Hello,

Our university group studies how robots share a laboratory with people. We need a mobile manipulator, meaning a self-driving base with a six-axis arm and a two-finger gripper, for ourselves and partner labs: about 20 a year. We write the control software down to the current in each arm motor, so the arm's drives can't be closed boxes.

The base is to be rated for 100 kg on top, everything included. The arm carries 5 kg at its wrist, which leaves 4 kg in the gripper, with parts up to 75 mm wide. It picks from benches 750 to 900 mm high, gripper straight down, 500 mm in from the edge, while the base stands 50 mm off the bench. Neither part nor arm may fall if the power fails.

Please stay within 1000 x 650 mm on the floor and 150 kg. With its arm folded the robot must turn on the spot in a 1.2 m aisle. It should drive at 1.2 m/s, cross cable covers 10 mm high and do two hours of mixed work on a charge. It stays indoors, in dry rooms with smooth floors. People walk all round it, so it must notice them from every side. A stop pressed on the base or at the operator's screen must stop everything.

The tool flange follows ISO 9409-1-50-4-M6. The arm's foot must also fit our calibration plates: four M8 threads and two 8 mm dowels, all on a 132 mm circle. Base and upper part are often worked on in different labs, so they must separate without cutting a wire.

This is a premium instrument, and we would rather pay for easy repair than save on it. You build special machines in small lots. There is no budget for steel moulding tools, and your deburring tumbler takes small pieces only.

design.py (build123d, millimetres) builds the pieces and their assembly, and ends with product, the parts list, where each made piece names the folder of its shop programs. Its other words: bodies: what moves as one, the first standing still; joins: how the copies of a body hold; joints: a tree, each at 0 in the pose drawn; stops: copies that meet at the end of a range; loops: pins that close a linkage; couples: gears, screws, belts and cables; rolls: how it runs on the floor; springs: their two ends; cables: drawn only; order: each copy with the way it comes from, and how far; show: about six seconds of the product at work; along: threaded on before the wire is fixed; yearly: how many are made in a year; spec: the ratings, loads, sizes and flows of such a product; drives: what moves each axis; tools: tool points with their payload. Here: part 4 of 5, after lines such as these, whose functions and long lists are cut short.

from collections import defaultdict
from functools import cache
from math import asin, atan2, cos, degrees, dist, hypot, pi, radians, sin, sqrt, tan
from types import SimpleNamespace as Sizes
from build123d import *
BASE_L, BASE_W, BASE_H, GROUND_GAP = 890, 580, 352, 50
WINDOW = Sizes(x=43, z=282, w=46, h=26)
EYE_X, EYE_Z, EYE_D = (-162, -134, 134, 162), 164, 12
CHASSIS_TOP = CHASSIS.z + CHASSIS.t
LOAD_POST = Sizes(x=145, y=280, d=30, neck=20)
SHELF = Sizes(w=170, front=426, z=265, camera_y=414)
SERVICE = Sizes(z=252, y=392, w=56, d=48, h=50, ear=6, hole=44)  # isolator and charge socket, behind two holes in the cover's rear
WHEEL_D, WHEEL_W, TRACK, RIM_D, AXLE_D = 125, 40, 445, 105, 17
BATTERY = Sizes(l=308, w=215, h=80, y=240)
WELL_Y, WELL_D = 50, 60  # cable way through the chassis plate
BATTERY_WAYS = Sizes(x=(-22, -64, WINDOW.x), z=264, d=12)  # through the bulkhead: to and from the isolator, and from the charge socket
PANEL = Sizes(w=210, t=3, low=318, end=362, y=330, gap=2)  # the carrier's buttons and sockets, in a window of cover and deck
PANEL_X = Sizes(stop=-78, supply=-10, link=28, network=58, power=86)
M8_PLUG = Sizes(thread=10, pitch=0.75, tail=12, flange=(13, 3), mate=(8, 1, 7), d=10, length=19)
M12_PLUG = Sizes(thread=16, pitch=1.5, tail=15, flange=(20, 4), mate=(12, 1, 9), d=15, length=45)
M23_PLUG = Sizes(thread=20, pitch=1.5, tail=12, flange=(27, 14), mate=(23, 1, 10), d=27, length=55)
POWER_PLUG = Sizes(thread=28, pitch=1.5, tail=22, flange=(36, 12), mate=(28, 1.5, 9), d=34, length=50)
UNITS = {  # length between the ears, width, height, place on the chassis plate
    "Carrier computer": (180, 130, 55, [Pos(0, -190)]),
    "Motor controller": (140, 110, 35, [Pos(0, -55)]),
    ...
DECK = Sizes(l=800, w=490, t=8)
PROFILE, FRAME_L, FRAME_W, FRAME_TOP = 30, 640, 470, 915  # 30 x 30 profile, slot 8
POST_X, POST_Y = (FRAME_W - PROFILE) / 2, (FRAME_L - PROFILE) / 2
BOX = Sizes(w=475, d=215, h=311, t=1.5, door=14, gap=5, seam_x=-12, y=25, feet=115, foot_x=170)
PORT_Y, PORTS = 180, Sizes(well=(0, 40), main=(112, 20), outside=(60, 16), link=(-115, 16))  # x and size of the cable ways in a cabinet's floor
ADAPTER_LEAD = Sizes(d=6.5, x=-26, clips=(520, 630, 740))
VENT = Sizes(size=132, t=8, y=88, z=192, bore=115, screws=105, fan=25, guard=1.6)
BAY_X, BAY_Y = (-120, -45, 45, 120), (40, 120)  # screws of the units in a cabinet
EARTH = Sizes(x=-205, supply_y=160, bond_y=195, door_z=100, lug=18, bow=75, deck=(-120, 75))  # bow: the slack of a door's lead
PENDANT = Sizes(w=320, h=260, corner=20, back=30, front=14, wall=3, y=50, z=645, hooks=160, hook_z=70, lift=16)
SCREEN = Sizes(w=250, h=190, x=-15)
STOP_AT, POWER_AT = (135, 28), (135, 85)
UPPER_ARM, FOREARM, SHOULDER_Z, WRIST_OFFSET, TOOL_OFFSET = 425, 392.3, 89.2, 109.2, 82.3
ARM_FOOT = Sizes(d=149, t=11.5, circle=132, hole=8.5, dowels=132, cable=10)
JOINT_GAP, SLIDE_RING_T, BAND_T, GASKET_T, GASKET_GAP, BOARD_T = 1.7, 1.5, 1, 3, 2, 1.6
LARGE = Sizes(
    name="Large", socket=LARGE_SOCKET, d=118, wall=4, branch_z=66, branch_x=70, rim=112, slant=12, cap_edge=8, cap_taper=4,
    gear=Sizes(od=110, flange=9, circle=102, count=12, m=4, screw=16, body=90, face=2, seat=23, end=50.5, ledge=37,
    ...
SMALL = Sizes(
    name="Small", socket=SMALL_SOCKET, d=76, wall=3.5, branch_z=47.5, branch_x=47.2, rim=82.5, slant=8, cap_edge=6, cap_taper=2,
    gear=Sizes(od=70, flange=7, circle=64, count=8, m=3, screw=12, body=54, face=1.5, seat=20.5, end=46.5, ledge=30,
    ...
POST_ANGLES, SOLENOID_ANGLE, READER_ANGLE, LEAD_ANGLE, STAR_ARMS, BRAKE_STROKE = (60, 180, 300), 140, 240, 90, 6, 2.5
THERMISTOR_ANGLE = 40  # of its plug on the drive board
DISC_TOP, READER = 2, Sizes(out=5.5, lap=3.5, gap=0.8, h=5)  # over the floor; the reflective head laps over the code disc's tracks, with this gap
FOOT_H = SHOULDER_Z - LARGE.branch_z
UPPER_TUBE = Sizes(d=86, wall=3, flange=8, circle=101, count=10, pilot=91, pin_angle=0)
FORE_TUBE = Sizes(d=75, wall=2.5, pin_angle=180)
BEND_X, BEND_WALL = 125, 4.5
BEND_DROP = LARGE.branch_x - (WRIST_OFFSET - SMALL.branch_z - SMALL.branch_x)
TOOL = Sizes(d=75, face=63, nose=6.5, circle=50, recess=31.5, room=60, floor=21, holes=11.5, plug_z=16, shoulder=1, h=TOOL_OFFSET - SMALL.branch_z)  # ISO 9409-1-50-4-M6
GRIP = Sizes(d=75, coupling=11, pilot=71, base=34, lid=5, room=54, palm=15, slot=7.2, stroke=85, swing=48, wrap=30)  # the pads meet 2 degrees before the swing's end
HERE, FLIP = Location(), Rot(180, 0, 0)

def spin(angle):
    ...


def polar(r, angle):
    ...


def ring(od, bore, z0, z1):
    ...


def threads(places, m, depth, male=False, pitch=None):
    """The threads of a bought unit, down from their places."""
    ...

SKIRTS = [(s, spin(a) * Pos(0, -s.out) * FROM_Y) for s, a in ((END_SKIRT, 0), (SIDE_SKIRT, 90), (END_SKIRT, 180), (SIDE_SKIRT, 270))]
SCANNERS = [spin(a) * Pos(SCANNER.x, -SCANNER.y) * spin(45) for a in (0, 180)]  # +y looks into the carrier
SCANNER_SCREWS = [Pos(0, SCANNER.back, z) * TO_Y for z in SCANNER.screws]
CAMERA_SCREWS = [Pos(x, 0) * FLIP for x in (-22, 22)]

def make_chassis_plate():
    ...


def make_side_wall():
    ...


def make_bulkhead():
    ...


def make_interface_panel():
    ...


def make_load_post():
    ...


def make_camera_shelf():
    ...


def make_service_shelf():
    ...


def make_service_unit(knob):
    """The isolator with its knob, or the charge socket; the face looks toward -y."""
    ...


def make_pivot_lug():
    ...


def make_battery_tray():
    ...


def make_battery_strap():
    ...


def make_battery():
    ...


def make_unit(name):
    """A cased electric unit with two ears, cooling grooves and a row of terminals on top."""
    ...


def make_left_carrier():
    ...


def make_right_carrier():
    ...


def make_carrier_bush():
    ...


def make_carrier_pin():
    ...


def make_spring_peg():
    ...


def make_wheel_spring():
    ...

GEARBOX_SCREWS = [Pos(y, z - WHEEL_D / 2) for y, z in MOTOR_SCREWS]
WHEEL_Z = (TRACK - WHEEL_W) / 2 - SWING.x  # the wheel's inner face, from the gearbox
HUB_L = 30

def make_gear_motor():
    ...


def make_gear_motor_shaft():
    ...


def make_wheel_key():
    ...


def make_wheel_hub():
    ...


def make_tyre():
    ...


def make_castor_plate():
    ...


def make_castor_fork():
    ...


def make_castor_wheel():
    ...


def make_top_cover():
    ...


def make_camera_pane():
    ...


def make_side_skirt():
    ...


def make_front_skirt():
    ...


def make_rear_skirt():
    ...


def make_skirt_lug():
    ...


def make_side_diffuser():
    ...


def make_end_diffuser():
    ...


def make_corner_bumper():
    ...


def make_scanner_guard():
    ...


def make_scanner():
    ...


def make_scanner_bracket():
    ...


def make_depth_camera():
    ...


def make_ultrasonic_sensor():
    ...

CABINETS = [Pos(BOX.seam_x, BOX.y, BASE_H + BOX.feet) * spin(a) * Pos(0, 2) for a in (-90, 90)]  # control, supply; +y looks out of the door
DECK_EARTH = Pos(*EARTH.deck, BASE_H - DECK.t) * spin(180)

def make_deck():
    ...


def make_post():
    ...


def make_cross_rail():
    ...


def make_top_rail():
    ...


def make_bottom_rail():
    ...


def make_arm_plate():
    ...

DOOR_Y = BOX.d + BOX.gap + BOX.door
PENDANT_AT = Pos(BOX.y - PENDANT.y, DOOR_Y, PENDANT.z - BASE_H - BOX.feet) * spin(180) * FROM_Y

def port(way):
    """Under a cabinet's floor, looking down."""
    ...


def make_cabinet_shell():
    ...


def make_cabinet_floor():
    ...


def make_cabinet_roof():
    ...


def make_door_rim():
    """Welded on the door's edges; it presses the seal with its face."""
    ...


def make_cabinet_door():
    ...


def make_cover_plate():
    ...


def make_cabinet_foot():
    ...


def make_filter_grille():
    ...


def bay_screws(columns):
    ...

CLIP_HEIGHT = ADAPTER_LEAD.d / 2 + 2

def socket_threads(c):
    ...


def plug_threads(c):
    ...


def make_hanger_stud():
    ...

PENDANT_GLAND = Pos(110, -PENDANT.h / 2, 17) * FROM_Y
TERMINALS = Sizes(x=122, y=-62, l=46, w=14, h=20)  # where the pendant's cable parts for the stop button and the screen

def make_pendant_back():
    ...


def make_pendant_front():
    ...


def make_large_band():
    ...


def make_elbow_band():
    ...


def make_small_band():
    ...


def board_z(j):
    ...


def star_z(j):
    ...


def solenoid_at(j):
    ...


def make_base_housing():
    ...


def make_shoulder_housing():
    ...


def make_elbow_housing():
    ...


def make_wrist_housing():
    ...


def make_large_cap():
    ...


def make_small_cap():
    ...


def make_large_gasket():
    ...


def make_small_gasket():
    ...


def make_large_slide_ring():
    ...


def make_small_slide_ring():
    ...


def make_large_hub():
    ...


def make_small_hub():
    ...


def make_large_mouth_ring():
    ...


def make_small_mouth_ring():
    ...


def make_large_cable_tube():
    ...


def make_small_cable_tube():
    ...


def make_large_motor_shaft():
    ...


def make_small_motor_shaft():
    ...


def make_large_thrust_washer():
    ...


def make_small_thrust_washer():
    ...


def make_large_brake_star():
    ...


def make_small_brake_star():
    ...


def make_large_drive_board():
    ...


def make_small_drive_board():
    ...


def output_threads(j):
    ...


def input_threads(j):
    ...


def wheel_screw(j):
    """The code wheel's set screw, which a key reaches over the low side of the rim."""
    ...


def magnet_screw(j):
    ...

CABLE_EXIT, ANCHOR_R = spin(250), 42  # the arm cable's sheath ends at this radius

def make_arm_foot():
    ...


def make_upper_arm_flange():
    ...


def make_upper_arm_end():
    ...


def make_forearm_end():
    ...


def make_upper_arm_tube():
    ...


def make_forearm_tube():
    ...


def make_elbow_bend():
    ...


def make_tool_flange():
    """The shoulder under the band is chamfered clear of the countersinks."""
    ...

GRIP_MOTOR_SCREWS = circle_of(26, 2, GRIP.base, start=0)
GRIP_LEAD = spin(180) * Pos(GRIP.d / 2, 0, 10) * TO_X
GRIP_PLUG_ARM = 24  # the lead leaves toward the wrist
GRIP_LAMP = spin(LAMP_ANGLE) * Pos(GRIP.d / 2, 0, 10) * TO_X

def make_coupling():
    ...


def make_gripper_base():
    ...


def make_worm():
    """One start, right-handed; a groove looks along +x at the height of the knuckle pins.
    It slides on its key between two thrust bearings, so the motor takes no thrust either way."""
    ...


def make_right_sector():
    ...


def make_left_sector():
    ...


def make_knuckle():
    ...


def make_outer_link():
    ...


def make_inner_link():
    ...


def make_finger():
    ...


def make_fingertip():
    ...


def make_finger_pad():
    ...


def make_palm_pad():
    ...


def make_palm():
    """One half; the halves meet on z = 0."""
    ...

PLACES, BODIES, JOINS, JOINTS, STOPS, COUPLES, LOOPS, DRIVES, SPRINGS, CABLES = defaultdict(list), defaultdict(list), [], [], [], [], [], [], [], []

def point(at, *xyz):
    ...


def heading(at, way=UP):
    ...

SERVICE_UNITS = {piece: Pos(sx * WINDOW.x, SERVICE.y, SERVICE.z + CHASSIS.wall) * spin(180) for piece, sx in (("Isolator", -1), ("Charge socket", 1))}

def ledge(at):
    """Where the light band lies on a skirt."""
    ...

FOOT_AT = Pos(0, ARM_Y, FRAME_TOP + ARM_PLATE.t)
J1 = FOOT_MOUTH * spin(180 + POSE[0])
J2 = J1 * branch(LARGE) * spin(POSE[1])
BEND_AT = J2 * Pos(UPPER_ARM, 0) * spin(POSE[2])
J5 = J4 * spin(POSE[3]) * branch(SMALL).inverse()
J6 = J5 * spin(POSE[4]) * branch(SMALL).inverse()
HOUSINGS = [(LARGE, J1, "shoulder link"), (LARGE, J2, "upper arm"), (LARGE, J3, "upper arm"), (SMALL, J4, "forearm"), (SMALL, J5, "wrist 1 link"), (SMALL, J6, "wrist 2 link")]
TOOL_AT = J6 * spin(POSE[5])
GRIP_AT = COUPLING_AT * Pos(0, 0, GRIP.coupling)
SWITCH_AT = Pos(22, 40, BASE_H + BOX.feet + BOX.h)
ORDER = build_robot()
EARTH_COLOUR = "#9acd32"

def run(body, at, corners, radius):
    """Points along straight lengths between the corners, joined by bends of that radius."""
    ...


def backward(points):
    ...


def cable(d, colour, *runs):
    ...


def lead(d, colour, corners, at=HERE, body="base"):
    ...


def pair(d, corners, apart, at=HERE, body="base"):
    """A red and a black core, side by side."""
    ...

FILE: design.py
def wire_carrier():
    def terminal(name, offset, k=0):
        return point(Pos(0, 0, CHASSIS_TOP) * UNITS[name][3][k], offset, 0, UNITS[name][2])

    def hop(d, colour, start, z, *rest):
        """Up from a terminal, along at height z over the (x, y) given, and down to the first full point."""
        flat, tail = [p for p in rest if len(p) == 2], [p for p in rest if len(p) == 3]
        lead(d, colour, [start, *[(*p[:2], z) for p in (start, *flat)], *([] if tail[0][2] == z else [(*tail[0][:2], z)]), *tail])

    power, motors, safety, computer = ((lambda x, n=name: terminal(n, x)) for name in ("Power unit", "Motor controller", "Safety controller", "Carrier computer"))
    battery = lambda x, top: [(x, BATTERY.y - BATTERY.l / 2 - 6, GROUND_GAP + 50), (x, WELL_Y - 2, GROUND_GAP + 50), (x, WELL_Y - 2, top)]
    isolator, charger = ((lambda x, z, at=at: point(at, x, SERVICE.d / 2, z)) for at in SERVICE_UNITS.values())
    (inlet, outlet, minus), z, back = BATTERY_WAYS.x, BATTERY_WAYS.z, SERVICE.y - SERVICE.d / 2
    lead(8, "red", [*battery(-4.5, 240), (inlet, 110, 240), (inlet, 225, z), (inlet, back, z)])
    lead(8, "black", [*battery(4.5, 222), (*power(-41)[:2], 222), power(-41)])
    hop(8, "red", power(outlet), z, (outlet, back, z))
    lead(5, "red", [charger(0, 25), (WINDOW.x, 345, 280), (-WINDOW.x, 345, 280), isolator(0, 25)])
    hop(5, "black", power(-34), 272, (minus, 200), (minus, 235, 272), (minus, 260, z), (minus, back, z))  # the charge's return, beside the battery's minus
    front = LOAD_POST.y - 20
    for shift, contact in ((-3, 0), (3, 6)):  # the stop button's two channels
        hop(2.5, "yellow", safety(contact), 298, (90 + shift, 10 + shift), (PANEL_X.stop + shift, front), (PANEL_X.stop + shift, PANEL.y, BASE_H - 34))
    hop(2.5, "black", safety(-12), 304, (PANEL_X.power, 10), (PANEL_X.power, PANEL.y, BASE_H - 24))
    hop(5, "yellow", safety(22), 284, (70, 40), (PANEL_X.link, front), (PANEL_X.link, PANEL.y, BASE_H - M12_PLUG.tail))
    hop(4, "blue", terminal("Carrier router", -10), 306, (-100, -20), (PANEL_X.network, front), (PANEL_X.network, PANEL.y, BASE_H - M12_PLUG.tail))
    for colour, x in (("red", PANEL_X.supply - 3.5), ("black", PANEL_X.supply + 3.5)):
        hop(6.5, colour, power(x), 292, (x, PANEL.y, BASE_H - POWER_PLUG.tail))
    hop(7, "black", power(2), 224, (36, 110), (36, -10), motors(44))
    hop(7, "red", power(-72), 262, terminal("Contactor", 18))
    hop(7, "red", terminal("Contactor", -18), 256, terminal("Contactor", 18, 1))
    hop(7, "red", terminal("Contactor", -18, 1), 256, motors(58))
    hop(4, "red", power(-50), 284, computer(-40))
    hop(4, "red", power(70), 292, (110, 20), safety(52))
    hop(4, "red", power(-57), 284, (-110, 20), terminal("Carrier router", 45))
    hop(3, "yellow", safety(42), 270, terminal("Contactor", 0, 1))
    hop(3, "yellow", safety(32), 300, terminal("Contactor", 0))
    hop(4, "blue", safety(13), 276, (100, -20), computer(75))
    hop(4, "blue", motors(-5), 236, computer(0))
    hop(4, "blue", terminal("Carrier router", 10), 240, (-100, -30), computer(-75))
    hop(3, "blue", terminal("Gyro", 0), 246, (-126, 140), (-126, -130), computer(-60))
    for side, name in ((1, "left"), (-1, "right")):
        x, z = side * 19, WHEEL_D / 2 + 36
        cable(6, "orange", run("base", HERE, [motors(x), (*motors(x)[:2], 240), (x, -20, 240)], 19),  # the bow gives the suspension its slack
              run(f"{name} carrier", HERE, [(x, WELL_Y + 4, 180), (x, WELL_Y + 4, z), (x, 28, z)], 19))
        hop(3, "blue", computer(side * 20), 290, (side * WINDOW.x, -300), (side * WINDOW.x, 12 - SHELF.camera_y, 290))
        at = SCANNERS[side < 0]
        hop(4, "yellow", safety(-side * 50), 290, (side * 100, -side * 230) if side > 0 else (175, -170), *([] if side > 0 else [(60, -150), (-80, 230)]),
            (side * 80, -side * 400), point(at, -75, 35, 0)[:2], point(at, -42, 35, 290))
    # These leads drop where the scanners are blind, and run outward under the slit.
    for k, (s, at) in enumerate(SKIRTS):  # the light strips, each fed at one end from under its diffuser
        way = ([(-118, 100), (-118, -240), (-80, -262), (-80, -300)], [(25, 200), (185, 200)], [(40, 300)], [(-110, 200), (-185, 200)])[k]
        for colour, shift in (("black", 0), ("red", 2), ("green", 4), ("blue", 6)):
            end = [point(ledge(at), (1 if k % 2 else -1) * (s.half - x), y, z) for x, y, z in ((20 - shift, 95, -1), (20 - shift, 18 - shift, 1.2), (30, 18 - shift, 1.2))]
            hop(1.6, colour, power(10 + 8 * k + shift), (230, 238, 212, 220)[k] + shift, *way, *end)
    for k, x in enumerate(EYE_X):
        side, y = (1 if x > 0 else -1), 16 - BASE_L / 2
        hop(3, "black", power(46 + 5 * k), 232 + 3 * k, (side * 45, 100), (side * 45, -305), (x / 2, -335, EYE_Z), (x, -405, EYE_Z), (x, y, EYE_Z))


def coil(x, y, radius, turns, start, d, way, lift=0.5):
    """Spare cable lying on the deck, from the top turn down to the lowest."""
    count, points = round(4 * turns), []
    for k in range(count + 1):
        a, r = start + way * 90 * k, radius + 1.4 * d * sin(k * 0.9)
        points.append(["base", point(Pos(x, y), *polar(r, a), BASE_H + d / 2 + lift + d * (count - k) / 4), heading(spin(a), (0, way, 0))])
    return points


def down_through(cabinet, terminal, x, y, drop):
    """The corners from a terminal (x, z) in a cabinet, across to x, y and down through the floor."""
    across = [] if terminal[0] == x else [(x, y, terminal[1])]
    return [point(cabinet, *p) for p in ((terminal[0], 146, terminal[1]), (terminal[0], y, terminal[1]), *across, (x, y, -drop))]


def wire_cabinets():
    control, supply = CABINETS

    def jumper(d, colour, at, a, b, y):
        lead(d, colour, [(a[0], 146, a[1]), (a[0], y, a[1]), (b[0], y, b[1]), (b[0], 146, b[1])], at)

    def to_panel(d, colour, way, lane, x, plug):
        """Along the lane between the cabinets' feet, and down into a plug on the carrier's panel."""
        (_, y, z), top = way[-1], BASE_H + plug.flange[1] + plug.length
        aside = [] if lane == x else [(lane, BOX.y + BOX.w / 2, z)]
        lead(d, colour, [*way, (lane, y, z), *aside, (x, PANEL.y, z), (x, PANEL.y, top)])

    volts48, volts12, computer, safety = BAY_X
    main, outside, link = PORTS.main[0], PORTS.outside[0], PORTS.link[0]
    for colour, side in (("red", -3.5), ("black", 3.5)):
        to_panel(6.5, colour, down_through(supply, (main - side, 50), main - side, PORT_Y, 28), PANEL_X.supply + side, PANEL_X.supply + side, POWER_PLUG)
        jumper(6.5, colour, supply, (84 + side, 66 + side), (-50 + side, 160 + side), 202)
    to_panel(5, "yellow", down_through(control, (safety, 60), 8, PORT_Y + 9, 42), 2, PANEL_X.link, M12_PLUG)
    jumper(7, "black", supply, (-110, 110), (118, 76), 170)
    for at, door in ((control, "control cabinet door"), (supply, "supply cabinet door")):  # earth: to the shell, and from the shell to the door
        x, z, y = EARTH.x + EARTH.lug, BOX.t + 2.5, DOOR_Y - BOX.t - 2.5
        lead(3, EARTH_COLOUR, [(x, EARTH.supply_y, z), (-130, EARTH.supply_y, z), (-130, EARTH.supply_y, 38), (-130, 146, 38)], at)
        cable(3, EARTH_COLOUR, run("base", at, [(x, EARTH.bond_y, z), (x + 25, EARTH.bond_y, z), (x + EARTH.bow, EARTH.bond_y + 10, 20), (x + EARTH.bow, EARTH.bond_y + 10, 40)], 10),
              run(door, at, [(x + EARTH.bow, y, EARTH.door_z - 12), (x + EARTH.bow, y, EARTH.door_z), (x, y, EARTH.door_z)], 10))
    way, lug = down_through(supply, (-40, 36), -8, PORT_Y, BOX.feet - 2.5), point(DECK_EARTH, EARTH.lug, 0, DECK.t + 2.5)
    lead(3, EARTH_COLOUR, [*way, (way[-1][0], *lug[1:]), lug])
    jumper(6, "black", control, (volts48, 42), (volts12, 40), 166)
    jumper(6, "red", control, (volts48, 195), (safety, 200), 170)
    jumper(4, "red", control, (volts12, 95), (computer, 150), 160)
    jumper(4, "red", control, (volts12, 72), (safety, 78), 160)
    jumper(4, "blue", control, (computer, 170), (safety, 170), 162)
    for at, z in ((control, 85), (supply, 225)):
        for side in (-1, 1):
            x = side * (BOX.w / 2 - 15)
            pair(1.6, [(volts12 + 6 * side, 146, z), (volts12 + 6 * side, 206, z), (x, 190, 235), (x, VENT.y + 60, 235)], (0, 0, 2.5), at)
    lead(7, "black", down_through(supply, (42, 56), link, PORT_Y, 56) + down_through(control, (link, 70), link, PORT_Y, 56)[::-1])

    # Three leads climb the cabinets' rear: mains to the adapter, and Ethernet from the arm computer and from the carrier to the hub.
    top, rear, x = SWITCH_AT.position, BOX.y + BOX.w / 2 + CLIP_HEIGHT, ADAPTER_LEAD.x
    way = down_through(supply, (outside, 40), outside, PORT_Y, 50)
    lead(ADAPTER_LEAD.d, "black", [*way, (x, *way[-1][1:]), (x, rear, way[-1][2]), (x, rear, top.Z + 22), (top.X, 150, top.Z + 22), point(SWITCH_AT, 0, 65, 22)])
    way = down_through(control, (computer, 90), -8, PORT_Y - 9, 18)
    lead(4, "black", [*way, (0, *way[-1][1:]), (0, rear, way[-1][2]), (0, rear, top.Z + 8), (top.X - 14, 150, top.Z + 8), (top.X - 14, 110, top.Z + 84),
                      point(SWITCH_AT, -14, 22, 84), point(SWITCH_AT, -14, 22, 56)])
    x, z = PANEL_X.network, BASE_H + M12_PLUG.flange[1] + M12_PLUG.length
    lead(4, "black", [(x, PANEL.y, z), (x, PANEL.y, z + 30), (5, rear, z + 90), (5, rear, top.Z + 8), (top.X + 14, 150, top.Z + 8), (top.X + 14, 110, top.Z + 84),
                      point(SWITCH_AT, -14, 0, 84), point(SWITCH_AT, -14, 0, 56)])
    lead(3, "black", [(-20, -65, 18), (-20, -85, 18), (-20, -85, 50), (-20, -55, 50)], SWITCH_AT)

    # The pendant's cable ends on the safety unit. It carries both channels of the stop button, and the screen's supply and data.
    at, door, t, (x, _, z) = control * PENDANT_AT, "control cabinet door", TERMINALS, PENDANT_GLAND.position
    cable(6, "black", run(door, at, [(x, t.y - t.w / 2, z), (x, -185, z)], 23),
          run("base", HERE, [(225, 165, 425), (160, 165, 396)], 23), coil(110, 105, 52, 4.25, 90, 6, 1),
          run("base", HERE, [(60, 20, BASE_H + 4), (60, BOX.y - outside, BASE_H + 4), *down_through(control, (safety, 120), outside, PORT_Y, BOX.feet - 4)[::-1]], 23))
    for contact in (13, 19):
        pair(1.6, [(STOP_AT[0], STOP_AT[1] - 10.5, contact), (STOP_AT[0], t.y + t.w / 2, contact)], (7, 0, 0), at, door)
    lead(4, "black", [(x, t.y + t.w / 2, z), (x, -30, z), (70, -30, 29), (SCREEN.x + 60, -30, 29)], at, door)
    pair(1.6, [(POWER_AT[0] - 8, POWER_AT[1], 25), (20, POWER_AT[1], 25), (20, 10, 28)], (0, 0, 2.5), at, door)


# From board to board run a supply and a return core (2.5 mm2, past the elbow 1.5), each with a push-on receptacle, and a lead
# with the data pair and the brake line on a 3-way plug. They pass tube and slot one by one, and are plugged on under the cap.
HARNESS = ("red", "black", "blue")


def board_end(j, x, k):
    """Where lead k of a harness enters its receptacle or plug, which looks toward +x."""
    t = j.tabs
    return x + (t.reach, t.reach, 4)[k], t.y[k], board_z(j) + BOARD_T + 3


def bundle(k, d):
    """Where lead k lies in the cable tube."""
    return polar(0.65 * d, 90 + 120 * k)


def riser(j, at, body, k, d):
    """From the hub through the cable tube, and over the mouth ring to the inlet on the board."""
    (x, y), end = bundle(k, d), board_end(j, j.tabs.inlet, k)
    aside = [(-4, *end[1:])] if HARNESS[k] == "blue" else []
    return run(body, at, [(x, y, j.gear.seat), (x + 1.3, y, end[2]), *aside, end], 3.1 * d)


def drop(j, at, body, k, d):
    """From the outlet on the board, through its notch and past the motor, into the branch."""
    x, y, start = j.sleeve + d / 2 + 1, (1 - k) * (d + 0.2), board_end(j, j.tabs.outlet, k)
    return run(body, at, [start, (x, y, start[2]), (x, y, j.branch_z), (j.branch_x - 8, y, j.branch_z)], 3.1 * d)


def wire_arm():
    foot, large, small, z = FOOT_AT * CABLE_EXIT, LARGE.core, SMALL.core, (ARM_FOOT.cable - 1) / 2
    for k, colour in enumerate(HARNESS):
        up = [riser(*joint, k, large if n < 2 else small) for n, joint in enumerate(HOUSINGS)]
        down = [drop(*joint, k, joint[0].core) for joint in HOUSINGS]
        x, y, _ = point(foot.inverse() * J1, *bundle(k, large))
        cable(large, colour, run("base", foot, [(ANCHOR_R, y, z), (x, y, z), (x, y, FOOT_H)], 3.1 * large), up[0])
        cable(large, colour, down[0], up[1])
        cable(large, colour, down[1], backward(down[2]))
        x, y = bundle(k, small)
        cable(small, colour, backward(up[2]), run("forearm", BEND_AT, [(x, y, -22), (x, y, x - BEND_DROP), (BEND_X, y, x - BEND_DROP)], 30), backward(down[3]))
        cable(small, colour, backward(up[3]), backward(down[4]))
        cable(small, colour, backward(up[4]), backward(down[5]))
        cable(small, colour, backward(up[5]), run("hand", J6, [(x, y, 9 - TOOL.floor), (x, y, 7 - TOOL.floor)], 0))
    lead(2, "black", [(6, 0, 5.5 - TOOL.floor), (14, 0, -TOOL.plug_z), (TOOL.d / 2 - 7, 0, -TOOL.plug_z)], TOOL_AT * spin(120), "hand")
    pair(0.8, [(0, 0, -9), (0, 0, -20)], (0, 2.5, 0), GRIP_AT * GRIP_LAMP, "hand")
    lead(3, "black", [(0, 0, -M8_PLUG.tail), (0, 0, -20)], GRIP_AT * GRIP_LEAD, "hand")
    for j, at, body in HOUSINGS:  # each lead climbs to the board outside the brake star's sweep
        m, top, slot = j.motor, board_z(j), j.motor.slot[0]
        lead(m.lead, "orange", [(slot, 0, m.z + m.stack + m.coil), (slot, 0, j.floor - 0.5), (j.plug_r, 0, star_z(j)), (j.plug_r, 0, top)], at * spin(LEAD_ANGLE), body)
        plug = polar(j.plug_r, THERMISTOR_ANGLE - LEAD_ANGLE)  # the winding's thermistor comes through the same slot
        lead(1.5, "white", [(slot, -5, m.z + m.stack + m.coil), (slot, -5, j.floor + 2.5), (*plug, j.floor + 2.5), (*plug, top)], at * spin(LEAD_ANGLE), body)
        reader, coil_r = j.disc / 2 + READER.out + 4, j.solenoid / 2
        lead(1.5, "grey", [(reader, 0, j.floor + 2), (max(j.plug_r, reader + 6.5), 0, j.floor + 2), (j.plug_r, 0, top)], at * spin(READER_ANGLE), body)
        pair(1.2, [(coil_r - 0.4, 0, 3), (coil_r + 5, 0, 3), (j.plug_r - j.pin_r, 0, top - j.floor)], (0, 4, 0), at * solenoid_at(j), body)

    # The arm cable and the gripper's lead come down the front face of the front right post, out of the supply cabinet door's way, and lie coiled before the cabinets.
    control, x, y, main = CABINETS[0], -POST_X - 3, -FRAME_L / 2 - 4.3, PORTS.main[0]
    high, plug = FOOT_AT.position.Z + z, point(control * port(PORTS.main), 0, 0, M23_PLUG.flange[1] + M23_PLUG.length)
    cable(8, "#9a9a98", run("base", HERE, [point(foot, ANCHOR_R, 0, z), point(foot, 125, 0, z), (-120, -352, high), (-175, y - 14, high + 22), (x, y, high + 22),
                                           (x, y, 375), (x, -382, 375), (-150, -375, 400), (-40, -330, 400)], 26),
          coil(55, -255, 66, 5.25, 270, 8, 1),
          run("base", HERE, [(150, -215, 358), (195, -190, 362), (195, -135, 362), (*plug[:2], 362), plug], 25))
    lead(7, "black", down_through(control, (main, 45), main, PORT_Y, -M23_PLUG.tail))

    # The gripper's lead hangs in a loop at wrist, elbow and base, long enough for half a turn each way of any axis.
    # While it is plugged in, the controller keeps the axes within that; the arm's own harness twists through their whole range.
    fore, upper, elbow = FORE_TUBE.d / 2 + 2.8, UPPER_TUBE.d / 2 + 2.8, M8_PLUG.flange[1] + M8_PLUG.length - M8_PLUG.d / 2
    on = lambda body, at, p, way: [[body, point(at, *p), heading(at, Vector(*way).normalized())]]
    cable(5, "#b4b4b0", run("hand", GRIP_AT * GRIP_LEAD, [(GRIP_PLUG_ARM, 0, elbow), (GRIP_PLUG_ARM + 5, 0, elbow)], 0),
          on("wrist 2 link", J6, (35, -65, 20), (0, -0.2, 1)),
          on("wrist 1 link", J5, (-62, 58, 80), (0.8, 0.4, 0.4)),
          on("forearm", BEND_AT, (376, -80, -25), (-0.4, 0.6, -0.7)),
          run("forearm", BEND_AT, [(322, -fore, -BEND_DROP), (155, -fore, -BEND_DROP)], 16),
          on("forearm", BEND_AT, (30, -100, -25), (-1, -0.1, 0.5)),
          on("upper arm", J2, (UPPER_ARM + 20, -115, 50), (-1, -0.2, 0.3)),
          run("upper arm", J2, [(306, -upper, LARGE.branch_z), (115, -upper, LARGE.branch_z)], 16),
          on("upper arm", J2, (45, -85, 70), (-1, -0.4, 0.3)),
          run("base", HERE, [(x + 7.5, -225, FRAME_TOP), (x + 7.5, -225, 800), (x + 7.5, -265, 800), (x + 7.5, -265, 935),  # the base's loop, above the door
                             (x + 7.5, y, 935), (x + 7.5, y, 395), (-175, y, 395)], 16),
          coil(-100, -240, 62, 4.25, 270, 5, 1, 6),
          run("base", HERE, [(-12, -180, 356), (-12, BOX.y - 8, 364), *down_through(control, (BAY_X[3], 140), 8, PORT_Y - 9, 103)[::-1]], 16))


wire_carrier()
wire_cabinets()
wire_arm()


# ======== Pieces
STEEL, SHEET, BAR, ALUMINIUM = "mild steel S235", "steel DC01", "free-cutting steel 11SMnPb30", "aluminium 6061-T6"
WHITE, BLACK, BLACK_PAINT, SATIN = "#ececf0 plastic", "#17181a plastic", "#17181a paint", "anodised aluminium"
JOINT_GREY, LIGHT_BLUE = "#6c6e71 paint", "#a3cde8 paint"
SWIVEL_CASTOR = "apparatus castor 125, grey rubber, 155 high, 100 kg"
WHEEL_MOTOR = "brushless offset gear motor 24 V 200 W, 230 rpm, 8 N m, with encoder and brake"
GRIPPER_MOTOR = "flat brushless gear motor 35 with RS-485 drive, 24 V 30 W, 600 rpm, 0.5 N m at 1.9 A, 1.7 N m at 6.5 A"
REDUCERS = ("strain wave reducer size 25 with crossed roller bearing, flange 110, 101 to 1, 67 N m rated, 108 N m average",
            "strain wave reducer size 14 with crossed roller bearing, flange 70, 101 to 1, 7.8 N m rated, 11 N m average")
MOTORS = ("frameless servo motor kit with thermistor, stator 85, stack 13, 48 V 1.4 N m", "frameless servo motor kit with thermistor, stator 50, stack 8, 48 V 0.25 N m")
SOLENOIDS = ("locking solenoid 14, body threaded 12 x 1, 48 V 2 W, sprung hardened pin", "locking solenoid 12, body threaded 10 x 1, 48 V 2 W, sprung hardened pin")
DOOR_HINGE = "cabinet hinge 9 x 50 with grooved pin, for welding"
SUPPLY_SOCKET, ARM_SOCKET = "keyed two-pole panel socket 24 V 100 A", "M23 panel socket, 48 V 30 A, with four signal contacts"
DOOR_LOCK = "quarter-turn cabinet lock 19, tongue 30"
STOP_BUTTON, POWER_BUTTON = "mushroom stop button 22, two break contacts, 24 V 2 A", "lit push button 16, 24 V 1 A"


def made(folder, material, finish, **words):
    return {"folder": folder, "material": material, "finish": finish, **words}


def bought(name, material, finish, grams, **words):
    return {"bought": name, "material": material, "finish": finish, "grams": grams, **words}


PIECES = {
    "Chassis plate": made("chassis_plate", STEEL, BLACK_PAINT),
    "Load post": made("load_post", STEEL, BLACK_PAINT),
    "Side wall": made("side_wall", STEEL, BLACK_PAINT),
    "Bulkhead": made("bulkhead", STEEL, BLACK_PAINT),
    "Camera shelf": made("camera_shelf", STEEL, BLACK_PAINT),
    "Service shelf": made("service_shelf", STEEL, BLACK_PAINT),
    "Interface panel": made("interface_panel", STEEL, BLACK_PAINT),
    "Pivot lug": made("pivot_lug", STEEL, BLACK_PAINT),
    "Scanner bracket": made("scanner_bracket", STEEL, BLACK_PAINT),
    "Cabinet foot": made("cabinet_foot", STEEL, "#55575b paint"),
    "Battery tray": made("battery_tray", SHEET, BLACK_PAINT),
    "Battery strap": made("battery_strap", SHEET, BLACK_PAINT),
    "Left carrier": made("left_carrier", ALUMINIUM, SATIN),
    "Right carrier": made("right_carrier", ALUMINIUM, SATIN),
    "Wheel hub": made("wheel_hub", ALUMINIUM, SATIN),
    "Arm plate": made("arm_plate", ALUMINIUM, SATIN),
    "Arm foot": made("arm_foot", ALUMINIUM, SATIN),
    "Upper arm flange": made("upper_arm_flange", ALUMINIUM, SATIN),
    "Upper arm end": made("upper_arm_end", ALUMINIUM, SATIN),
    "Upper arm tube": made("upper_arm_tube", ALUMINIUM, SATIN),
    "Forearm end": made("forearm_end", ALUMINIUM, SATIN),
    "Forearm tube": made("forearm_tube", ALUMINIUM, SATIN),
    "Tool flange": made("tool_flange", ALUMINIUM, SATIN),
    "Fingertip": made("fingertip", ALUMINIUM, SATIN),
    "Finger": made("finger", ALUMINIUM, SATIN),
    "Carrier pin": made("carrier_pin", BAR, "zinc steel"),
    "Spring peg": made("spring_peg", BAR, "zinc steel"),
    "Hanger stud": made("hanger_stud", BAR, "zinc steel"),
    "Wheel spring": made("wheel_spring", "spring steel", "blackened steel"),
    "Tyre": made("tyre", "TPU", "#27406b rubber"),
    "Top cover": made("top_cover", "ABS", WHITE),
    "Side skirt": made("side_skirt", "ABS", WHITE),
    "Front skirt": made("front_skirt", "ABS", WHITE),
    "Rear skirt": made("rear_skirt", "ABS", WHITE),
    "Skirt lug": made("skirt_lug", "aluminium 5052-H32", "aluminium"),
    "Camera pane": made("camera_pane", "acrylic", "#14305c plastic"),
    "Side diffuser": made("side_diffuser", "acrylic", "#8fe0ff plastic"),
    "End diffuser": made("end_diffuser", "acrylic", "#8fe0ff plastic"),
    "Corner bumper": made("corner_bumper", "PA12", BLACK),
    "Scanner guard": made("scanner_guard", "PA12", BLACK),
    "Filter grille": made("filter_grille", "PA12", BLACK),
    "Deck": made("deck", ALUMINIUM, "#ececf0 paint"),
    "Post": made("post", "aluminium 6063-T6", SATIN),
    "Cross rail": made("cross_rail", "aluminium 6063-T6", SATIN),
    "Top rail": made("top_rail", "aluminium 6063-T6", SATIN),
    "Bottom rail": made("bottom_rail", "aluminium 6063-T6", SATIN),
    "Cabinet shell": made("cabinet_shell", SHEET, "#55575b paint"),
    "Cabinet floor": made("cabinet_floor", SHEET, "#55575b paint"),
    "Cabinet roof": made("cabinet_roof", SHEET, "#55575b paint"),
    "Cabinet door": made("cabinet_door", SHEET, "#55575b paint"),
    "Door rim": made("door_rim", SHEET, "#55575b paint"),
    "Cover plate": made("cover_plate", "aluminium 5052-H32", "#74767a paint"),
    "Pendant back": made("pendant_back", "PA12", LIGHT_BLUE),
    "Pendant front": made("pendant_front", "PA12", "#9a9ea3 paint"),
    "Base housing": made("base_housing", "aluminium A356", JOINT_GREY),
    "Shoulder housing": made("shoulder_housing", "aluminium A356", JOINT_GREY),
    "Elbow housing": made("elbow_housing", "aluminium A356", JOINT_GREY),
    "Wrist housing": made("wrist_housing", "aluminium A356", JOINT_GREY),
    "Elbow bend": made("elbow_bend", "aluminium A356", JOINT_GREY),
    "Large band": made("large_band", "rubber EPDM", "#5d5f62 rubber"),
    "Elbow band": made("elbow_band", "rubber EPDM", "#5d5f62 rubber"),
    "Small band": made("small_band", "rubber EPDM", "#5d5f62 rubber"),
    "Large cap": made("large_cap", "PA12", LIGHT_BLUE),
    "Large gasket": made("large_gasket", "foam", "#b9cfdc foam"),
    "Large slide ring": made("large_slide_ring", "acetal (POM)", WHITE),
    "Large hub": made("large_hub", "aluminium 7075-T6", "aluminium"),
    "Large cable tube": made("large_cable_tube", ALUMINIUM, "aluminium"),
    "Large mouth ring": made("large_mouth_ring", "PA12", BLACK),
    "Large motor shaft": made("large_motor_shaft", "steel C45", "bright steel"),
    "Large brake star": made("large_brake_star", "spring steel", "blackened steel"),
    "Large thrust washer": made("large_thrust_washer", "spring steel", "bright steel"),
    "Large drive board": made("large_drive_board", "FR4", "green"),
    "Small cap": made("small_cap", "PA12", LIGHT_BLUE),
    "Small gasket": made("small_gasket", "foam", "#b9cfdc foam"),
    "Small slide ring": made("small_slide_ring", "acetal (POM)", WHITE),
    "Small hub": made("small_hub", "aluminium 7075-T6", "aluminium"),
    "Small cable tube": made("small_cable_tube", ALUMINIUM, "aluminium"),
    "Small mouth ring": made("small_mouth_ring", "PA12", BLACK),
    "Small motor shaft": made("small_motor_shaft", "steel C45", "bright steel"),
    "Small brake star": made("small_brake_star", "spring steel", "blackened steel"),
    "Small thrust washer": made("small_thrust_washer", "spring steel", "bright steel"),
    "Small drive board": made("small_drive_board", "FR4", "green"),
    "Coupling": made("coupling", ALUMINIUM, "#1b1c1e anodised"),
    "Gripper base": made("gripper_base", ALUMINIUM, "#1b1c1e anodised"),
    "Palm": made("palm", ALUMINIUM, "#1b1c1e anodised"),
    "Outer link": made("outer_link", ALUMINIUM, "#1b1c1e anodised"),
    "Inner link": made("inner_link", ALUMINIUM, "#1b1c1e anodised"),
    "Worm": made("worm", "alloy steel 42CrMo4", "bright steel"),
    "Knuckle": made("knuckle", "stainless steel 304", "stainless steel"),
    "Right sector": made("right_sector", "phosphor bronze", "bronze"),
    "Left sector": made("left_sector", "phosphor bronze", "bronze"),
    "Finger pad": made("finger_pad", "silicone", "black rubber"),
    "Palm pad": made("palm_pad", "silicone", "black rubber"),
    "Castor plate": bought(SWIVEL_CASTOR, "zinc steel", "zinc steel", 304),
    "Castor fork": bought(SWIVEL_CASTOR, "zinc steel", "zinc steel", 430),
    "Castor wheel": bought(SWIVEL_CASTOR, "rubber", "#55575c rubber", 376),
    "Gear motor": bought(WHEEL_MOTOR, "steel and aluminium", BLACK_PAINT, 3900, threads=threads(GEARBOX_SCREWS, 6, 15)),
    "Gear motor shaft": bought(WHEEL_MOTOR, "steel", "bright steel", 180, threads=threads([Pos(0, 0, WHEEL_Z + HUB_L - 0.5)], 6, 14)),
    "Wheel key": bought("parallel key DIN 6885 A 5 x 5 x 22", "steel", "bright steel", 4),
    "Wheel washer": bought("large washer 6.4 x 25 x 2", "steel", "zinc steel", 7),
    "Carrier bush": bought("flanged PTFE-lined bush, bore 12, outside 14, 9 long, flange 20", "steel and bronze", "bronze", 4),
    "Battery": bought("lithium-ion battery pack 24 V 40 Ah, 80 A (150 A for 10 s), with fuse, protection board and thermistor", "cased cells", BLACK, 6300),
    "Carrier computer": bought("fanless computer 24 V 35 W", "cased electronics", SATIN, 1500),
    "Motor controller": bought("two-channel brushless motor controller 24 V 2 x 30 A with brake outputs", "cased electronics", SATIN, 500),
    "Contactor": bought("DC contactor 24 V 60 A", "cased electronics", BLACK, 330),
    "Power unit": bought("power distribution unit 24 V 80 A (150 A for 10 s) with electronic breakers, light and ultrasonic drivers", "cased electronics", SATIN, 450),
    "Safety controller": bought("safety controller 24 V 5 W, two channels", "cased electronics", "yellow plastic", 450),
    "Carrier router": bought("dual-band wireless router 24 V 7 W", "cased electronics", WHITE, 220),
    "Gyro": bought("gyro module 5 V, USB", "cased electronics", BLACK, 20),
    "Isolator": bought("battery isolator switch 24 V with slow 80 A fuse", "cased electronics", "red plastic", 180),
    "Charge socket": bought("two-pole charge socket 24 V with 20 A fuse, in a case", "cased electronics", BLACK, 110),
    "Laser scanner": bought("safety laser scanner 270 degrees, 24 V 8 W", "cased optics", BLACK, 1200, threads=threads(SCANNER_SCREWS, 5, 9)),
    "Depth camera": bought("depth camera 5 V 2 W, USB", "cased optics", BLACK, 70, threads=threads(CAMERA_SCREWS, 4, 7)),
    "Ultrasonic sensor": bought("ultrasonic sensor 40 kHz 5 V", "plastic", BLACK, 6),
    "Side LED strip": bought("self-adhesive RGB LED strip 24 V 4 W, 644 long", "silicone", WHITE, 20),
    "End LED strip": bought("self-adhesive RGB LED strip 24 V 2.5 W, 372 long", "silicone", WHITE, 12),
    "Corner bracket": bought("die-cast corner bracket 28 x 28 for 30 profile", "aluminium", SATIN, 20),
    "Slot nut M6": bought("sliding nut for 30 profile, groove 8, M6", "steel", "zinc steel", 9, threads=threads([Pos(0, 0, -1)], 6, 6.5)),
    "Slot nut M8": bought("sliding nut for 30 profile, groove 8, M8", "steel", "zinc steel", 9, threads=threads([Pos(0, 0, -1)], 8, 6.5)),
    "Cable tie": bought("nylon tie strap 5 wide", "PA6", BLACK, 1),
    "Fan": bought("axial fan 120 x 120 x 25, 12 V 2 W", "plastic", BLACK, 140),
    "Fan guard": bought("wire finger guard 120, holes at 105", "steel", "chrome", 27),
    "Filter mat": bought("fan filter mat 121 x 4", "foam", "black foam", 2),
    "Cabinet handle": bought("bow handle, 145 centres", "PA6-GF30", BLACK, 85),
    "Cabinet grommet": bought("open grommet for a 40 hole, 1.5 panel", "rubber", "black rubber", 4),
    "Supply grommet": bought("open grommet for a 20 hole, 1.5 panel", "rubber", "black rubber", 2),
    "Bulkhead grommet": bought("open grommet for a 12 hole, 3 panel", "rubber", "black rubber", 1),
    "Edge trim": bought("grommet strip for a 3 panel, 450 long", "rubber", "black rubber", 5),
    "Door seal": bought("self-adhesive strip of soft polyurethane foam, 8 wide and 7 high", "foam", "black foam", 10),
    "Lead clip": bought("self-adhesive clip for a 6.5 lead", "PA6", BLACK, 1),
    "Cabinet gland": {"bought": "GLAND M16", "finish": BLACK},
    "Counter nut M16": bought("counter nut, thread 16 x 1.5", "PA6", BLACK, 1, threads=threads([Pos(0, 0, -PENDANT.wall)], 16, 5, pitch=1.5)),
    "Supply socket": bought(SUPPLY_SOCKET, "PA6 and brass", BLACK, 45, threads=socket_threads(POWER_PLUG)),
    "Supply socket nut": bought(SUPPLY_SOCKET, "PA6", BLACK, 2, threads=threads([Pos(0, 0, -PENDANT.wall)], POWER_PLUG.thread, 5, pitch=POWER_PLUG.pitch)),
    "Supply plug": bought("keyed two-pole plug 24 V 100 A, with cable clamp", "PA6 and brass", BLACK, 70, threads=plug_threads(POWER_PLUG)),
    "Signal socket": bought("M12 panel socket, 8 pins", "brass", "nickel", 18, threads=socket_threads(M12_PLUG)),
    "Signal plug": bought("M12 plug, 8 pins, moulded on its lead", "TPU and brass", BLACK, 16, threads=plug_threads(M12_PLUG)),
    "Arm socket": bought(ARM_SOCKET, "brass", "nickel", 35, threads=socket_threads(M23_PLUG)),
    "Arm socket nut": bought(ARM_SOCKET, "brass", "nickel", 9, threads=threads([Pos(0, 0, -PENDANT.wall)], M23_PLUG.thread, 5, pitch=M23_PLUG.pitch)),
    "Arm plug": bought("M23 plug, 48 V 30 A, with four signal contacts and cable clamp", "brass", "nickel", 100, threads=plug_threads(M23_PLUG)),
    "Gripper socket": bought("M8 hybrid panel socket, two 8 A contacts and a data pair", "brass", "nickel", 5, threads=socket_threads(M8_PLUG)),
    "Gripper plug": bought("angled M8 hybrid plug, two 8 A contacts and a data pair, moulded on its lead", "TPU and brass", BLACK, 6, threads=plug_threads(M8_PLUG)),
    "Pendant terminals": bought("spring terminal strip, 12 poles, 24 V 6 A, self-adhesive", "PA6", "grey plastic", 16),
    "Clinch nut M6": {"bought": "CLINCH M6"},
    "Deck earth stud": {"bought": "STUD M5x20"},
    "Chassis grommet": bought("open grommet for a 60 hole, 5 panel", "rubber", "black rubber", 8),
    "Earth stud": {"bought": "STUD M5x10", "finish": "#55575b paint"},
    "Earth terminal": bought("bare ring terminal 2.5 mm2, M5", "copper", "tin", 1.5),
    "Pendant gland": {"bought": "GLAND M12", "finish": BLACK},
    "Gland nut": bought("gland counter nut, thread 12 x 1.5", "PA6", BLACK, 1, threads=threads([Pos(0, 0, -PENDANT.wall)], 12, 5, pitch=1.5)),
    "Insert M5": {"bought": "INSERT M5x8"},
    "Sealing washer": {"bought": "NYLON M3"},
    "Wave spring": bought("nested wave spring for a 25 shaft, two turns of 0.3, 4.4 free, 180 N at 2.5", "spring steel", "blackened steel", 2.2, flexible=True),
    "Wave washer": bought("nested wave spring washer for a 15 shaft, three turns of 0.15, 2.8 free, 60 N at 1.6", "spring steel", "blackened steel", 0.8, flexible=True),
    "Hinge pin half": bought(DOOR_HINGE, "steel", "#55575b paint", 18),
    "Hinge socket half": bought(DOOR_HINGE, "steel", "#55575b paint", 18),
    "Cam lock": bought(DOOR_LOCK, "zinc", BLACK_PAINT, 30, threads=threads([HERE], 19, 16, True, 1)),
    "Lock barrel": bought(DOOR_LOCK, "zinc", BLACK_PAINT, 20),
    "Lock nut": bought(DOOR_LOCK, "steel", "zinc steel", 7, threads=threads([Pos(0, 0, -BOX.t)], 19, 4, pitch=1)),
    "Lock tongue": bought(DOOR_LOCK, "steel", "zinc steel", 20),
    "Supply 48 V": bought("power supply 230 V to 48 V 600 W (1200 W for 5 s)", "cased electronics", SATIN, 2300, threads=threads(bay_screws((0,)), 4, 9)),

    "Supply 12 V": bought("power supply 230 V to 12 V 6 A and 24 V 7.5 A, 250 W", "cased electronics", SATIN, 1000, threads=threads(bay_screws((0,)), 4, 9)),
    "Arm computer": bought("control computer 12 V 30 W", "cased electronics", SATIN, 1400, threads=threads(bay_screws((0,)), 4, 9)),
    "Arm safety unit": bought("two-channel safety and I/O unit 48 V 25 A with delayed cut-off, brake output, 24 V 7 A tool output and energy absorber", "cased electronics", SATIN, 1500, threads=threads(bay_screws((0,)), 4, 9)),
    "Inverter": bought("sine inverter 24 V to 230 V 1000 W (2000 W for 5 s) with 12 V fan output", "cased electronics", SATIN, 4200, threads=threads(bay_screws(BAY_X[:2]), 4, 9)),
    "Breaker unit": bought("breaker box with a slow 24 V 50 A breaker and a 230 V 10 A residual-current breaker", "cased electronics", WHITE, 700, threads=threads(bay_screws(BAY_X[2:]), 4, 9)),
    "Mains adapter": bought("desktop adapter 230 V to 12 V 36 W, double insulated", "plastic", BLACK, 330),
    "Network switch": bought("desktop Ethernet hub 12 V 4 W", "plastic", WHITE, 180),
    "Touch screen": bought("12 inch touch screen with controller, 12 V 8 W", "glass", "#fffaf2 plastic", 720),
    "Screen tape": bought("double-sided acrylic foam tape, 6 wide and 0.8 thick", "foam", "black foam", 3),
    "Stop button": bought(STOP_BUTTON, "plastic", "red plastic", 40, threads=threads([HERE], 22, 14, True, 1)),
    "Stop button nut": bought(STOP_BUTTON, "plastic", BLACK, 2, threads=threads([Pos(0, 0, -PENDANT.wall)], 22, 5, pitch=1)),
    "Power button": bought(POWER_BUTTON, "plastic", "#b8f5d8 plastic", 10, threads=threads([HERE], 16, 14, True, 1)),
    "Power button nut": bought(POWER_BUTTON, "plastic", BLACK, 1, threads=threads([Pos(0, 0, -PENDANT.wall)], 16, 5, pitch=1)),
    "Large crossed roller outer ring": bought(REDUCERS[0], "bearing steel", "grey steel", 455),
    "Large crossed roller inner ring": bought(REDUCERS[0], "bearing steel", "bright steel", 510, threads=threads(output_threads(LARGE), LARGE.gear.m, LARGE.gear.m + 3)),
    "Large circular spline": bought(REDUCERS[0], "ductile iron", "blackened steel", 715),
    "Large flexspline": bought(REDUCERS[0], "alloy steel", "bright steel", 34),
    "Large wave generator": bought(REDUCERS[0], "alloy steel", "bright steel", 275, threads=threads(input_threads(LARGE), LARGE.gear.hub_m, 5)),
    "Large input bearing": bought(REDUCERS[0], "bearing steel", "bright steel", 29),
    "Large output seal": bought(REDUCERS[0], "rubber NBR", "black rubber", 1.2),
    "Large input seal": bought(REDUCERS[0], "rubber NBR", "black rubber", 1.1),
    "Large stator": bought(MOTORS[0], "laminations and copper", "copper", 335),
    "Large rotor": bought(MOTORS[0], "steel and magnets", "nickel", 120),
    "Large bearing inner ring": {"bought": "BEARING 6805"},
    "Large bearing outer ring": {"bought": "BEARING 6805"},
    "Large cable bush": bought("flanged polymer bush 16 x 18 x 6.5", "PA6", BLACK, 0.6),
    "Large encoder wheel": bought("absolute optical code wheel on a hub, bore 25", "aluminium", "aluminium", 18, threads=threads([wheel_screw(LARGE)], 2, 3)),
    "Large magnet ring": bought("diametric NdFeB encoder ring on a hub, bore 18", "NdFeB and aluminium", "nickel", 22, threads=threads([magnet_screw(LARGE)], 2, 3)),
    "Large brake solenoid": bought(SOLENOIDS[0], "steel and copper", "zinc steel", 16, threads=threads([HERE], LARGE.solenoid_m, LARGE.floor - LARGE.bearing_z, True, 1)),
    "Large brake pin": bought(SOLENOIDS[0], "steel", "bright steel", 1.9),
    "Large brake lining": bought("dry friction washer 35 x 25.2 x 0.5, friction 0.3", "aramid and resin", "#7a6a48 plastic", 0.4),
    "Large bearing spring": bought("bearing preload wave washer for a 37 bore, 2.5 free, 35 N at 1", "spring steel", "blackened steel", 0.85, flexible=True),
    "Large tube guide": bought("flanged polymer bush 18 x 20 x 3", "PA6", WHITE, 0.5),
    "Large circlip": bought("retaining clip DIN 471 25 x 1.2", "spring steel", "blackened steel", 2, flexible=True),
    "Small crossed roller outer ring": bought(REDUCERS[1], "bearing steel", "grey steel", 160),
    "Small crossed roller inner ring": bought(REDUCERS[1], "bearing steel", "bright steel", 175, threads=threads(output_threads(SMALL), SMALL.gear.m, SMALL.gear.m + 3)),
    "Small circular spline": bought(REDUCERS[1], "ductile iron", "blackened steel", 260),
    "Small flexspline": bought(REDUCERS[1], "alloy steel", "bright steel", 17),
    "Small wave generator": bought(REDUCERS[1], "alloy steel", "bright steel", 78, threads=threads(input_threads(SMALL), SMALL.gear.hub_m, 5)),
    "Small input bearing": bought(REDUCERS[1], "bearing steel", "bright steel", 8),
    "Small output seal": bought(REDUCERS[1], "rubber NBR", "black rubber", 0.7),
    "Small input seal": bought(REDUCERS[1], "rubber NBR", "black rubber", 0.5),
    "Small stator": bought(MOTORS[1], "laminations and copper", "copper", 84),
    "Small rotor": bought(MOTORS[1], "steel and magnets", "nickel", 33),
    "Small bearing inner ring": {"bought": "BEARING 6802"},
    "Small bearing outer ring": {"bought": "BEARING 6802"},
    "Small cable bush": bought("flanged polymer bush 8 x 10 x 4", "PA6", BLACK, 0.3),
    "Small encoder wheel": bought("absolute optical code wheel on a hub, bore 15", "aluminium", "aluminium", 5, threads=threads([wheel_screw(SMALL)], 2, 3)),
    "Small magnet ring": bought("diametric NdFeB encoder ring on a hub, bore 10", "NdFeB and aluminium", "nickel", 10, threads=threads([magnet_screw(SMALL)], 2, 3)),
    "Small brake solenoid": bought(SOLENOIDS[1], "steel and copper", "zinc steel", 7, threads=threads([HERE], SMALL.solenoid_m, SMALL.floor - SMALL.bearing_z, True, 1)),
    "Small brake pin": bought(SOLENOIDS[1], "steel", "bright steel", 0.7),
    "Small brake lining": bought("dry friction washer 22 x 15.2 x 0.5, friction 0.3", "aramid and resin", "#7a6a48 plastic", 0.2),
    "Small bearing spring": bought("bearing preload wave washer for a 24 bore, 2 free, 25 N at 1", "spring steel", "blackened steel", 0.25, flexible=True),
    "Small tube guide": bought("flanged polymer bush 10 x 11 x 2.6", "PA6", WHITE, 0.1),
    "Small circlip": bought("retaining clip DIN 471 15 x 1", "spring steel", "blackened steel", 1, flexible=True),
    "Encoder reader": bought("absolute optical encoder reader 3.3 V, SSI", "plastic", BLACK, 2),
    "Tool board": bought("tool I/O module 48 V to 24 V 0.6 A", "FR4", "green", 6),
    "Tool socket": bought("M8 panel connector, 8 pins", "brass", "nickel", 4, threads=threads([HERE], 8, 7, True, 1)),
    "Hole plug": bought("hole plug 10 mm, flat head 13, panel 0.8 to 3.2", "PA6", "#a4a6a8 plastic", 0.5),
    "Cable anchor": bought("strain relief moulded on the 8 arm cable", "rubber", "black rubber", 2.5),
    "Upper arm strap": bought("hook-and-loop strap 12 x 330", "fabric", "black fabric", 4),
    "Forearm strap": bought("hook-and-loop strap 12 x 300", "fabric", "black fabric", 4),
    "Gripper motor": bought(GRIPPER_MOTOR, "steel and copper", "grey steel", 150, threads=threads([p * Pos(0, 0, -GRIP.lid) for p in GRIP_MOTOR_SCREWS], 3, 7)),
    "Gripper motor shaft": bought(GRIPPER_MOTOR, "steel", "bright steel", 10),
    "Thrust bearing shaft washer": bought("thrust ball bearing F6-14M, 6 x 14 x 5", "bearing steel", "bright steel", 2),
    "Thrust bearing housing washer": bought("thrust ball bearing F6-14M, 6 x 14 x 5", "bearing steel", "bright steel", 1.4),
    "Worm bush": bought("PTFE-lined flanged bush, bore 6, outside 8, flange 12, 6 long", "steel and bronze", "bronze", 1.5),
    "Worm key": bought("parallel key DIN 6885 A 2 x 2 x 14", "steel", "bright steel", 0.4),
    "Pin clip": {"bought": "DIN6799 9"},
    "Hinge clip": {"bought": "DIN6799 4"},
    "Encoder set screw": {"bought": "ISO4026 M2x3"},
    "Pendant screw": {"bought": "TAPPING 2.9x9.5"},
    "Washer M8": {"bought": "ISO7089 M8"},
    "Spring washer M4": {"bought": "DIN137 M4"},
    "Spring washer M6": {"bought": "DIN137 M6"},
    "Knee spring": bought("right-hand torsion spring, wire 1.2, 3.86 coils of 6.2, wound up 20 degrees as fitted", "spring steel", "bright steel", 1.2, flexible=True),
    "Status lamp": bought("blue indicator LED 5 with resistor, 24 V 0.2 W", "plastic", "#3a6bff plastic", 0.4),
    "Button screw M10x25": {"bought": "ISO7380 M10x25"},
    "Button screw M3x6": {"bought": "ISO7380 M3x6"},
    "Button screw M3x8": {"bought": "ISO7380 M3x8"},
    "Button screw M4x10": {"bought": "ISO7380 M4x10"},
    "Button screw M4x40": {"bought": "ISO7380 M4x40"},
    "Button screw M4x8": {"bought": "ISO7380 M4x8"},
    "Button screw M5x10": {"bought": "ISO7380 M5x10"},
    "Button screw M5x12": {"bought": "ISO7380 M5x12"},
    "Button screw M5x8": {"bought": "ISO7380 M5x8"},
    "Button screw M6x12": {"bought": "ISO7380 M6x12"},
    "Button screw M8x20": {"bought": "ISO7380 M8x20"},
    "Cap screw M2.5x16": {"bought": "ISO4762 M2.5x16"},
    "Cap screw M3x10": {"bought": "ISO4762 M3x10"},
    "Cap screw M3x12": {"bought": "ISO4762 M3x12"},
    "Cap screw M3x16": {"bought": "ISO4762 M3x16"},
    "Cap screw M3x20": {"bought": "ISO4762 M3x20"},
    "Cap screw M4x12": {"bought": "ISO4762 M4x12"},
    "Cap screw M4x16": {"bought": "ISO4762 M4x16"},
    "Cap screw M4x30": {"bought": "ISO4762 M4x30"},
    "Cap screw M5x16": {"bought": "ISO4762 M5x16"},
    "Cap screw M6x12": {"bought": "ISO4762 M6x12"},
    "Cap screw M6x25": {"bought": "ISO4762 M6x25"},
    "Cap screw M8x25": {"bought": "ISO4762 M8x25"},
    "Countersunk screw M3x10": {"bought": "ISO10642 M3x10"},
    "Countersunk screw M4x12": {"bought": "ISO10642 M4x12"},
    "Countersunk screw M8x20": {"bought": "ISO10642 M8x20"},
    "Countersunk screw M8x25": {"bought": "ISO10642 M8x25"},
    "Dowel 3x6": {"bought": "ISO2338 3x6"},
    "Dowel 4x12": {"bought": "ISO2338 4x12"},
    "Dowel 4x14": {"bought": "ISO2338 4x14"},
    "Dowel 4x26": {"bought": "ISO2338 4x26"},
    "Dowel 4x35": {"bought": "ISO2338 4x35"},
    "Dowel 5x30": {"bought": "ISO2338 5x30"},
    "Dowel 6x12": {"bought": "ISO2338 6x12"},
    "Dowel 8x20": {"bought": "ISO2338 8x20"},
    "Locking nut M4": {"bought": "ISO10511 M4"},
    "Locking nut M5": {"bought": "ISO7040 M5"},
    "Locking nut M8": {"bought": "ISO7040 M8"},
    "Standoff M3x20": bought("hexagon spacer M3 x 20, male and female, 5 across flats", "brass", "nickel", 3.6, threads=threads([HERE], 3, 5.5, True) + threads([Pos(0, 0, 20)], 3, 5)),
    "Standoff M3x30": bought("hexagon spacer M3 x 30, male and female, 5 across flats", "brass", "nickel", 5.4, threads=threads([HERE], 3, 5.5, True) + threads([Pos(0, 0, 30)], 3, 5)),
    "Standoff M3x6": bought("hexagon spacer M3 x 6, male and female, 5 across flats", "brass", "nickel", 1.1, threads=threads([HERE], 3, 5.5, True) + threads([Pos(0, 0, 6)], 3, 5)),
}


def copies(name, piece):
    return [at * piece for at in PLACES[name]]


if __name__ == "__main__":
    assembly = Compound(children=[
        *copies("Chassis plate", make_chassis_plate()),  # Chassis plate
        *copies("Load post", make_load_post()),  # Load post
        *copies("Side wall", make_side_wall()),  # Side wall
        *copies("Bulkhead", make_bulkhead()),  # Bulkhead
        *copies("Camera shelf", make_camera_shelf()),  # Camera shelf
        *copies("Service shelf", make_service_shelf()),  # Service shelf
        *copies("Interface panel", make_interface_panel()),  # Interface panel
        *copies("Pivot lug", make_pivot_lug()),  # Pivot lug
        *copies("Scanner bracket", make_scanner_bracket()),  # Scanner bracket
        *copies("Cabinet foot", make_cabinet_foot()),  # Cabinet foot
        *copies("Battery tray", make_battery_tray()),  # Battery tray
        *copies("Battery strap", make_battery_strap()),  # Battery strap
        *copies("Left carrier", make_left_carrier()),  # Left carrier
        *copies("Right carrier", make_right_carrier()),  # Right carrier
        *copies("Wheel hub", make_wheel_hub()),  # Wheel hub
        *copies("Arm plate", make_arm_plate()),  # Arm plate
        *copies("Arm foot", make_arm_foot()),  # Arm foot
        *copies("Upper arm flange", make_upper_arm_flange()),  # Upper arm flange
        *copies("Upper arm end", make_upper_arm_end()),  # Upper arm end
        *copies("Upper arm tube", make_upper_arm_tube()),  # Upper arm tube
        *copies("Forearm end", make_forearm_end()),  # Forearm end
        *copies("Forearm tube", make_forearm_tube()),  # Forearm tube
        *copies("Tool flange", make_tool_flange()),  # Tool flange
        *copies("Fingertip", make_fingertip()),  # Fingertip
        *copies("Finger", make_finger()),  # Finger
        *copies("Carrier pin", make_carrier_pin()),  # Carrier pin
        *copies("Spring peg", make_spring_peg()),  # Spring peg
        *copies("Hanger stud", make_hanger_stud()),  # Hanger stud
        *copies("Wheel spring", make_wheel_spring()),  # Wheel spring
        *copies("Tyre", make_tyre()),  # Tyre
        *copies("Top cover", make_top_cover()),  # Top cover
        *copies("Side skirt", make_side_skirt()),  # Side skirt
        *copies("Front skirt", make_front_skirt()),  # Front skirt
        *copies("Rear skirt", make_rear_skirt()),  # Rear skirt
        *copies("Skirt lug", make_skirt_lug()),  # Skirt lug
        *copies("Camera pane", make_camera_pane()),  # Camera pane
        *copies("Side diffuser", make_side_diffuser()),  # Side diffuser
        *copies("End diffuser", make_end_diffuser()),  # End diffuser
        *copies("Corner bumper", make_corner_bumper()),  # Corner bumper
        *copies("Scanner guard", make_scanner_guard()),  # Scanner guard
        *copies("Filter grille", make_filter_grille()),  # Filter grille
        *copies("Deck", make_deck()),  # Deck
        *copies("Post", make_post()),  # Post
        *copies("Cross rail", make_cross_rail()),  # Cross rail
        *copies("Top rail", make_top_rail()),  # Top rail
        *copies("Bottom rail", make_bottom_rail()),  # Bottom rail
        *copies("Cabinet shell", make_cabinet_shell()),  # Cabinet shell
        *copies("Cabinet floor", make_cabinet_floor()),  # Cabinet floor
        *copies("Cabinet roof", make_cabinet_roof()),  # Cabinet roof
        *copies("Cabinet door", make_cabinet_door()),  # Cabinet door
        *copies("Door rim", make_door_rim()),  # Door rim
        *copies("Cover plate", make_cover_plate()),  # Cover plate
        *copies("Pendant back", make_pendant_back()),  # Pendant back
        *copies("Pendant front", make_pendant_front()),  # Pendant front
        *copies("Base housing", make_base_housing()),  # Base housing
        *copies("Shoulder housing", make_shoulder_housing()),  # Shoulder housing
        *copies("Elbow housing", make_elbow_housing()),  # Elbow housing
        *copies("Wrist housing", make_wrist_housing()),  # Wrist housing
        *copies("Elbow bend", make_elbow_bend()),  # Elbow bend
        *copies("Large band", make_large_band()),  # Large band
        *copies("Elbow band", make_elbow_band()),  # Elbow band
        *copies("Small band", make_small_band()),  # Small band
        *copies("Large cap", make_large_cap()),  # Large cap
        *copies("Large gasket", make_large_gasket()),  # Large gasket
        *copies("Large slide ring", make_large_slide_ring()),  # Large slide ring
        *copies("Large hub", make_large_hub()),  # Large hub
        *copies("Large cable tube", make_large_cable_tube()),  # Large cable tube
        *copies("Large mouth ring", make_large_mouth_ring()),  # Large mouth ring
        *copies("Large motor shaft", make_large_motor_shaft()),  # Large motor shaft
        *copies("Large brake star", make_large_brake_star()),  # Large brake star
        *copies("Large thrust washer", make_large_thrust_washer()),  # Large thrust washer
        *copies("Large drive board", make_large_drive_board()),  # Large drive board
        *copies("Small cap", make_small_cap()),  # Small cap
        *copies("Small gasket", make_small_gasket()),  # Small gasket
        *copies("Small slide ring", make_small_slide_ring()),  # Small slide ring
        *copies("Small hub", make_small_hub()),  # Small hub
        *copies("Small cable tube", make_small_cable_tube()),  # Small cable tube
        *copies("Small mouth ring", make_small_mouth_ring()),  # Small mouth ring
        *copies("Small motor shaft", make_small_motor_shaft()),  # Small motor shaft
        *copies("Small brake star", make_small_brake_star()),  # Small brake star
        *copies("Small thrust washer", make_small_thrust_washer()),  # Small thrust washer
        *copies("Small drive board", make_small_drive_board()),  # Small drive board
        *copies("Coupling", make_coupling()),  # Coupling
        *copies("Gripper base", make_gripper_base()),  # Gripper base
        *copies("Palm", make_palm()),  # Palm
        *copies("Outer link", make_outer_link()),  # Outer link
        *copies("Inner link", make_inner_link()),  # Inner link
        *copies("Worm", make_worm()),  # Worm
        *copies("Knuckle", make_knuckle()),  # Knuckle
        *copies("Right sector", make_right_sector()),  # Right sector
        *copies("Left sector", make_left_sector()),  # Left sector
        *copies("Finger pad", make_finger_pad()),  # Finger pad
        *copies("Palm pad", make_palm_pad()),  # Palm pad
        *copies("Castor plate", make_castor_plate()),  # Castor plate
        *copies("Castor fork", make_castor_fork()),  # Castor fork
        *copies("Castor wheel", make_castor_wheel()),  # Castor wheel
        *copies("Gear motor", make_gear_motor()),  # Gear motor
        *copies("Gear motor shaft", make_gear_motor_shaft()),  # Gear motor shaft
        *copies("Wheel key", make_wheel_key()),  # Wheel key
        *copies("Wheel washer", ring(25, 6.4, 0, 2)),  # Wheel washer
        *copies("Carrier bush", make_carrier_bush()),  # Carrier bush
        *copies("Battery", make_battery()),  # Battery
        *copies("Carrier computer", make_unit("Carrier computer")),  # Carrier computer
        *copies("Motor controller", make_unit("Motor controller")),  # Motor controller
        *copies("Contactor", make_unit("Contactor")),  # Contactor
        *copies("Power unit", make_unit("Power unit")),  # Power unit
        *copies("Safety controller", make_unit("Safety controller")),  # Safety controller
        *copies("Carrier router", make_unit("Carrier router")),  # Carrier router
        *copies("Gyro", make_unit("Gyro")),  # Gyro
        *copies("Isolator", make_service_unit(True)),  # Isolator
        *copies("Charge socket", make_service_unit(False)),  # Charge socket
        *copies("Laser scanner", make_scanner()),  # Laser scanner
        *copies("Depth camera", make_depth_camera()),  # Depth camera
        *copies("Ultrasonic sensor", make_ultrasonic_sensor()),  # Ultrasonic sensor
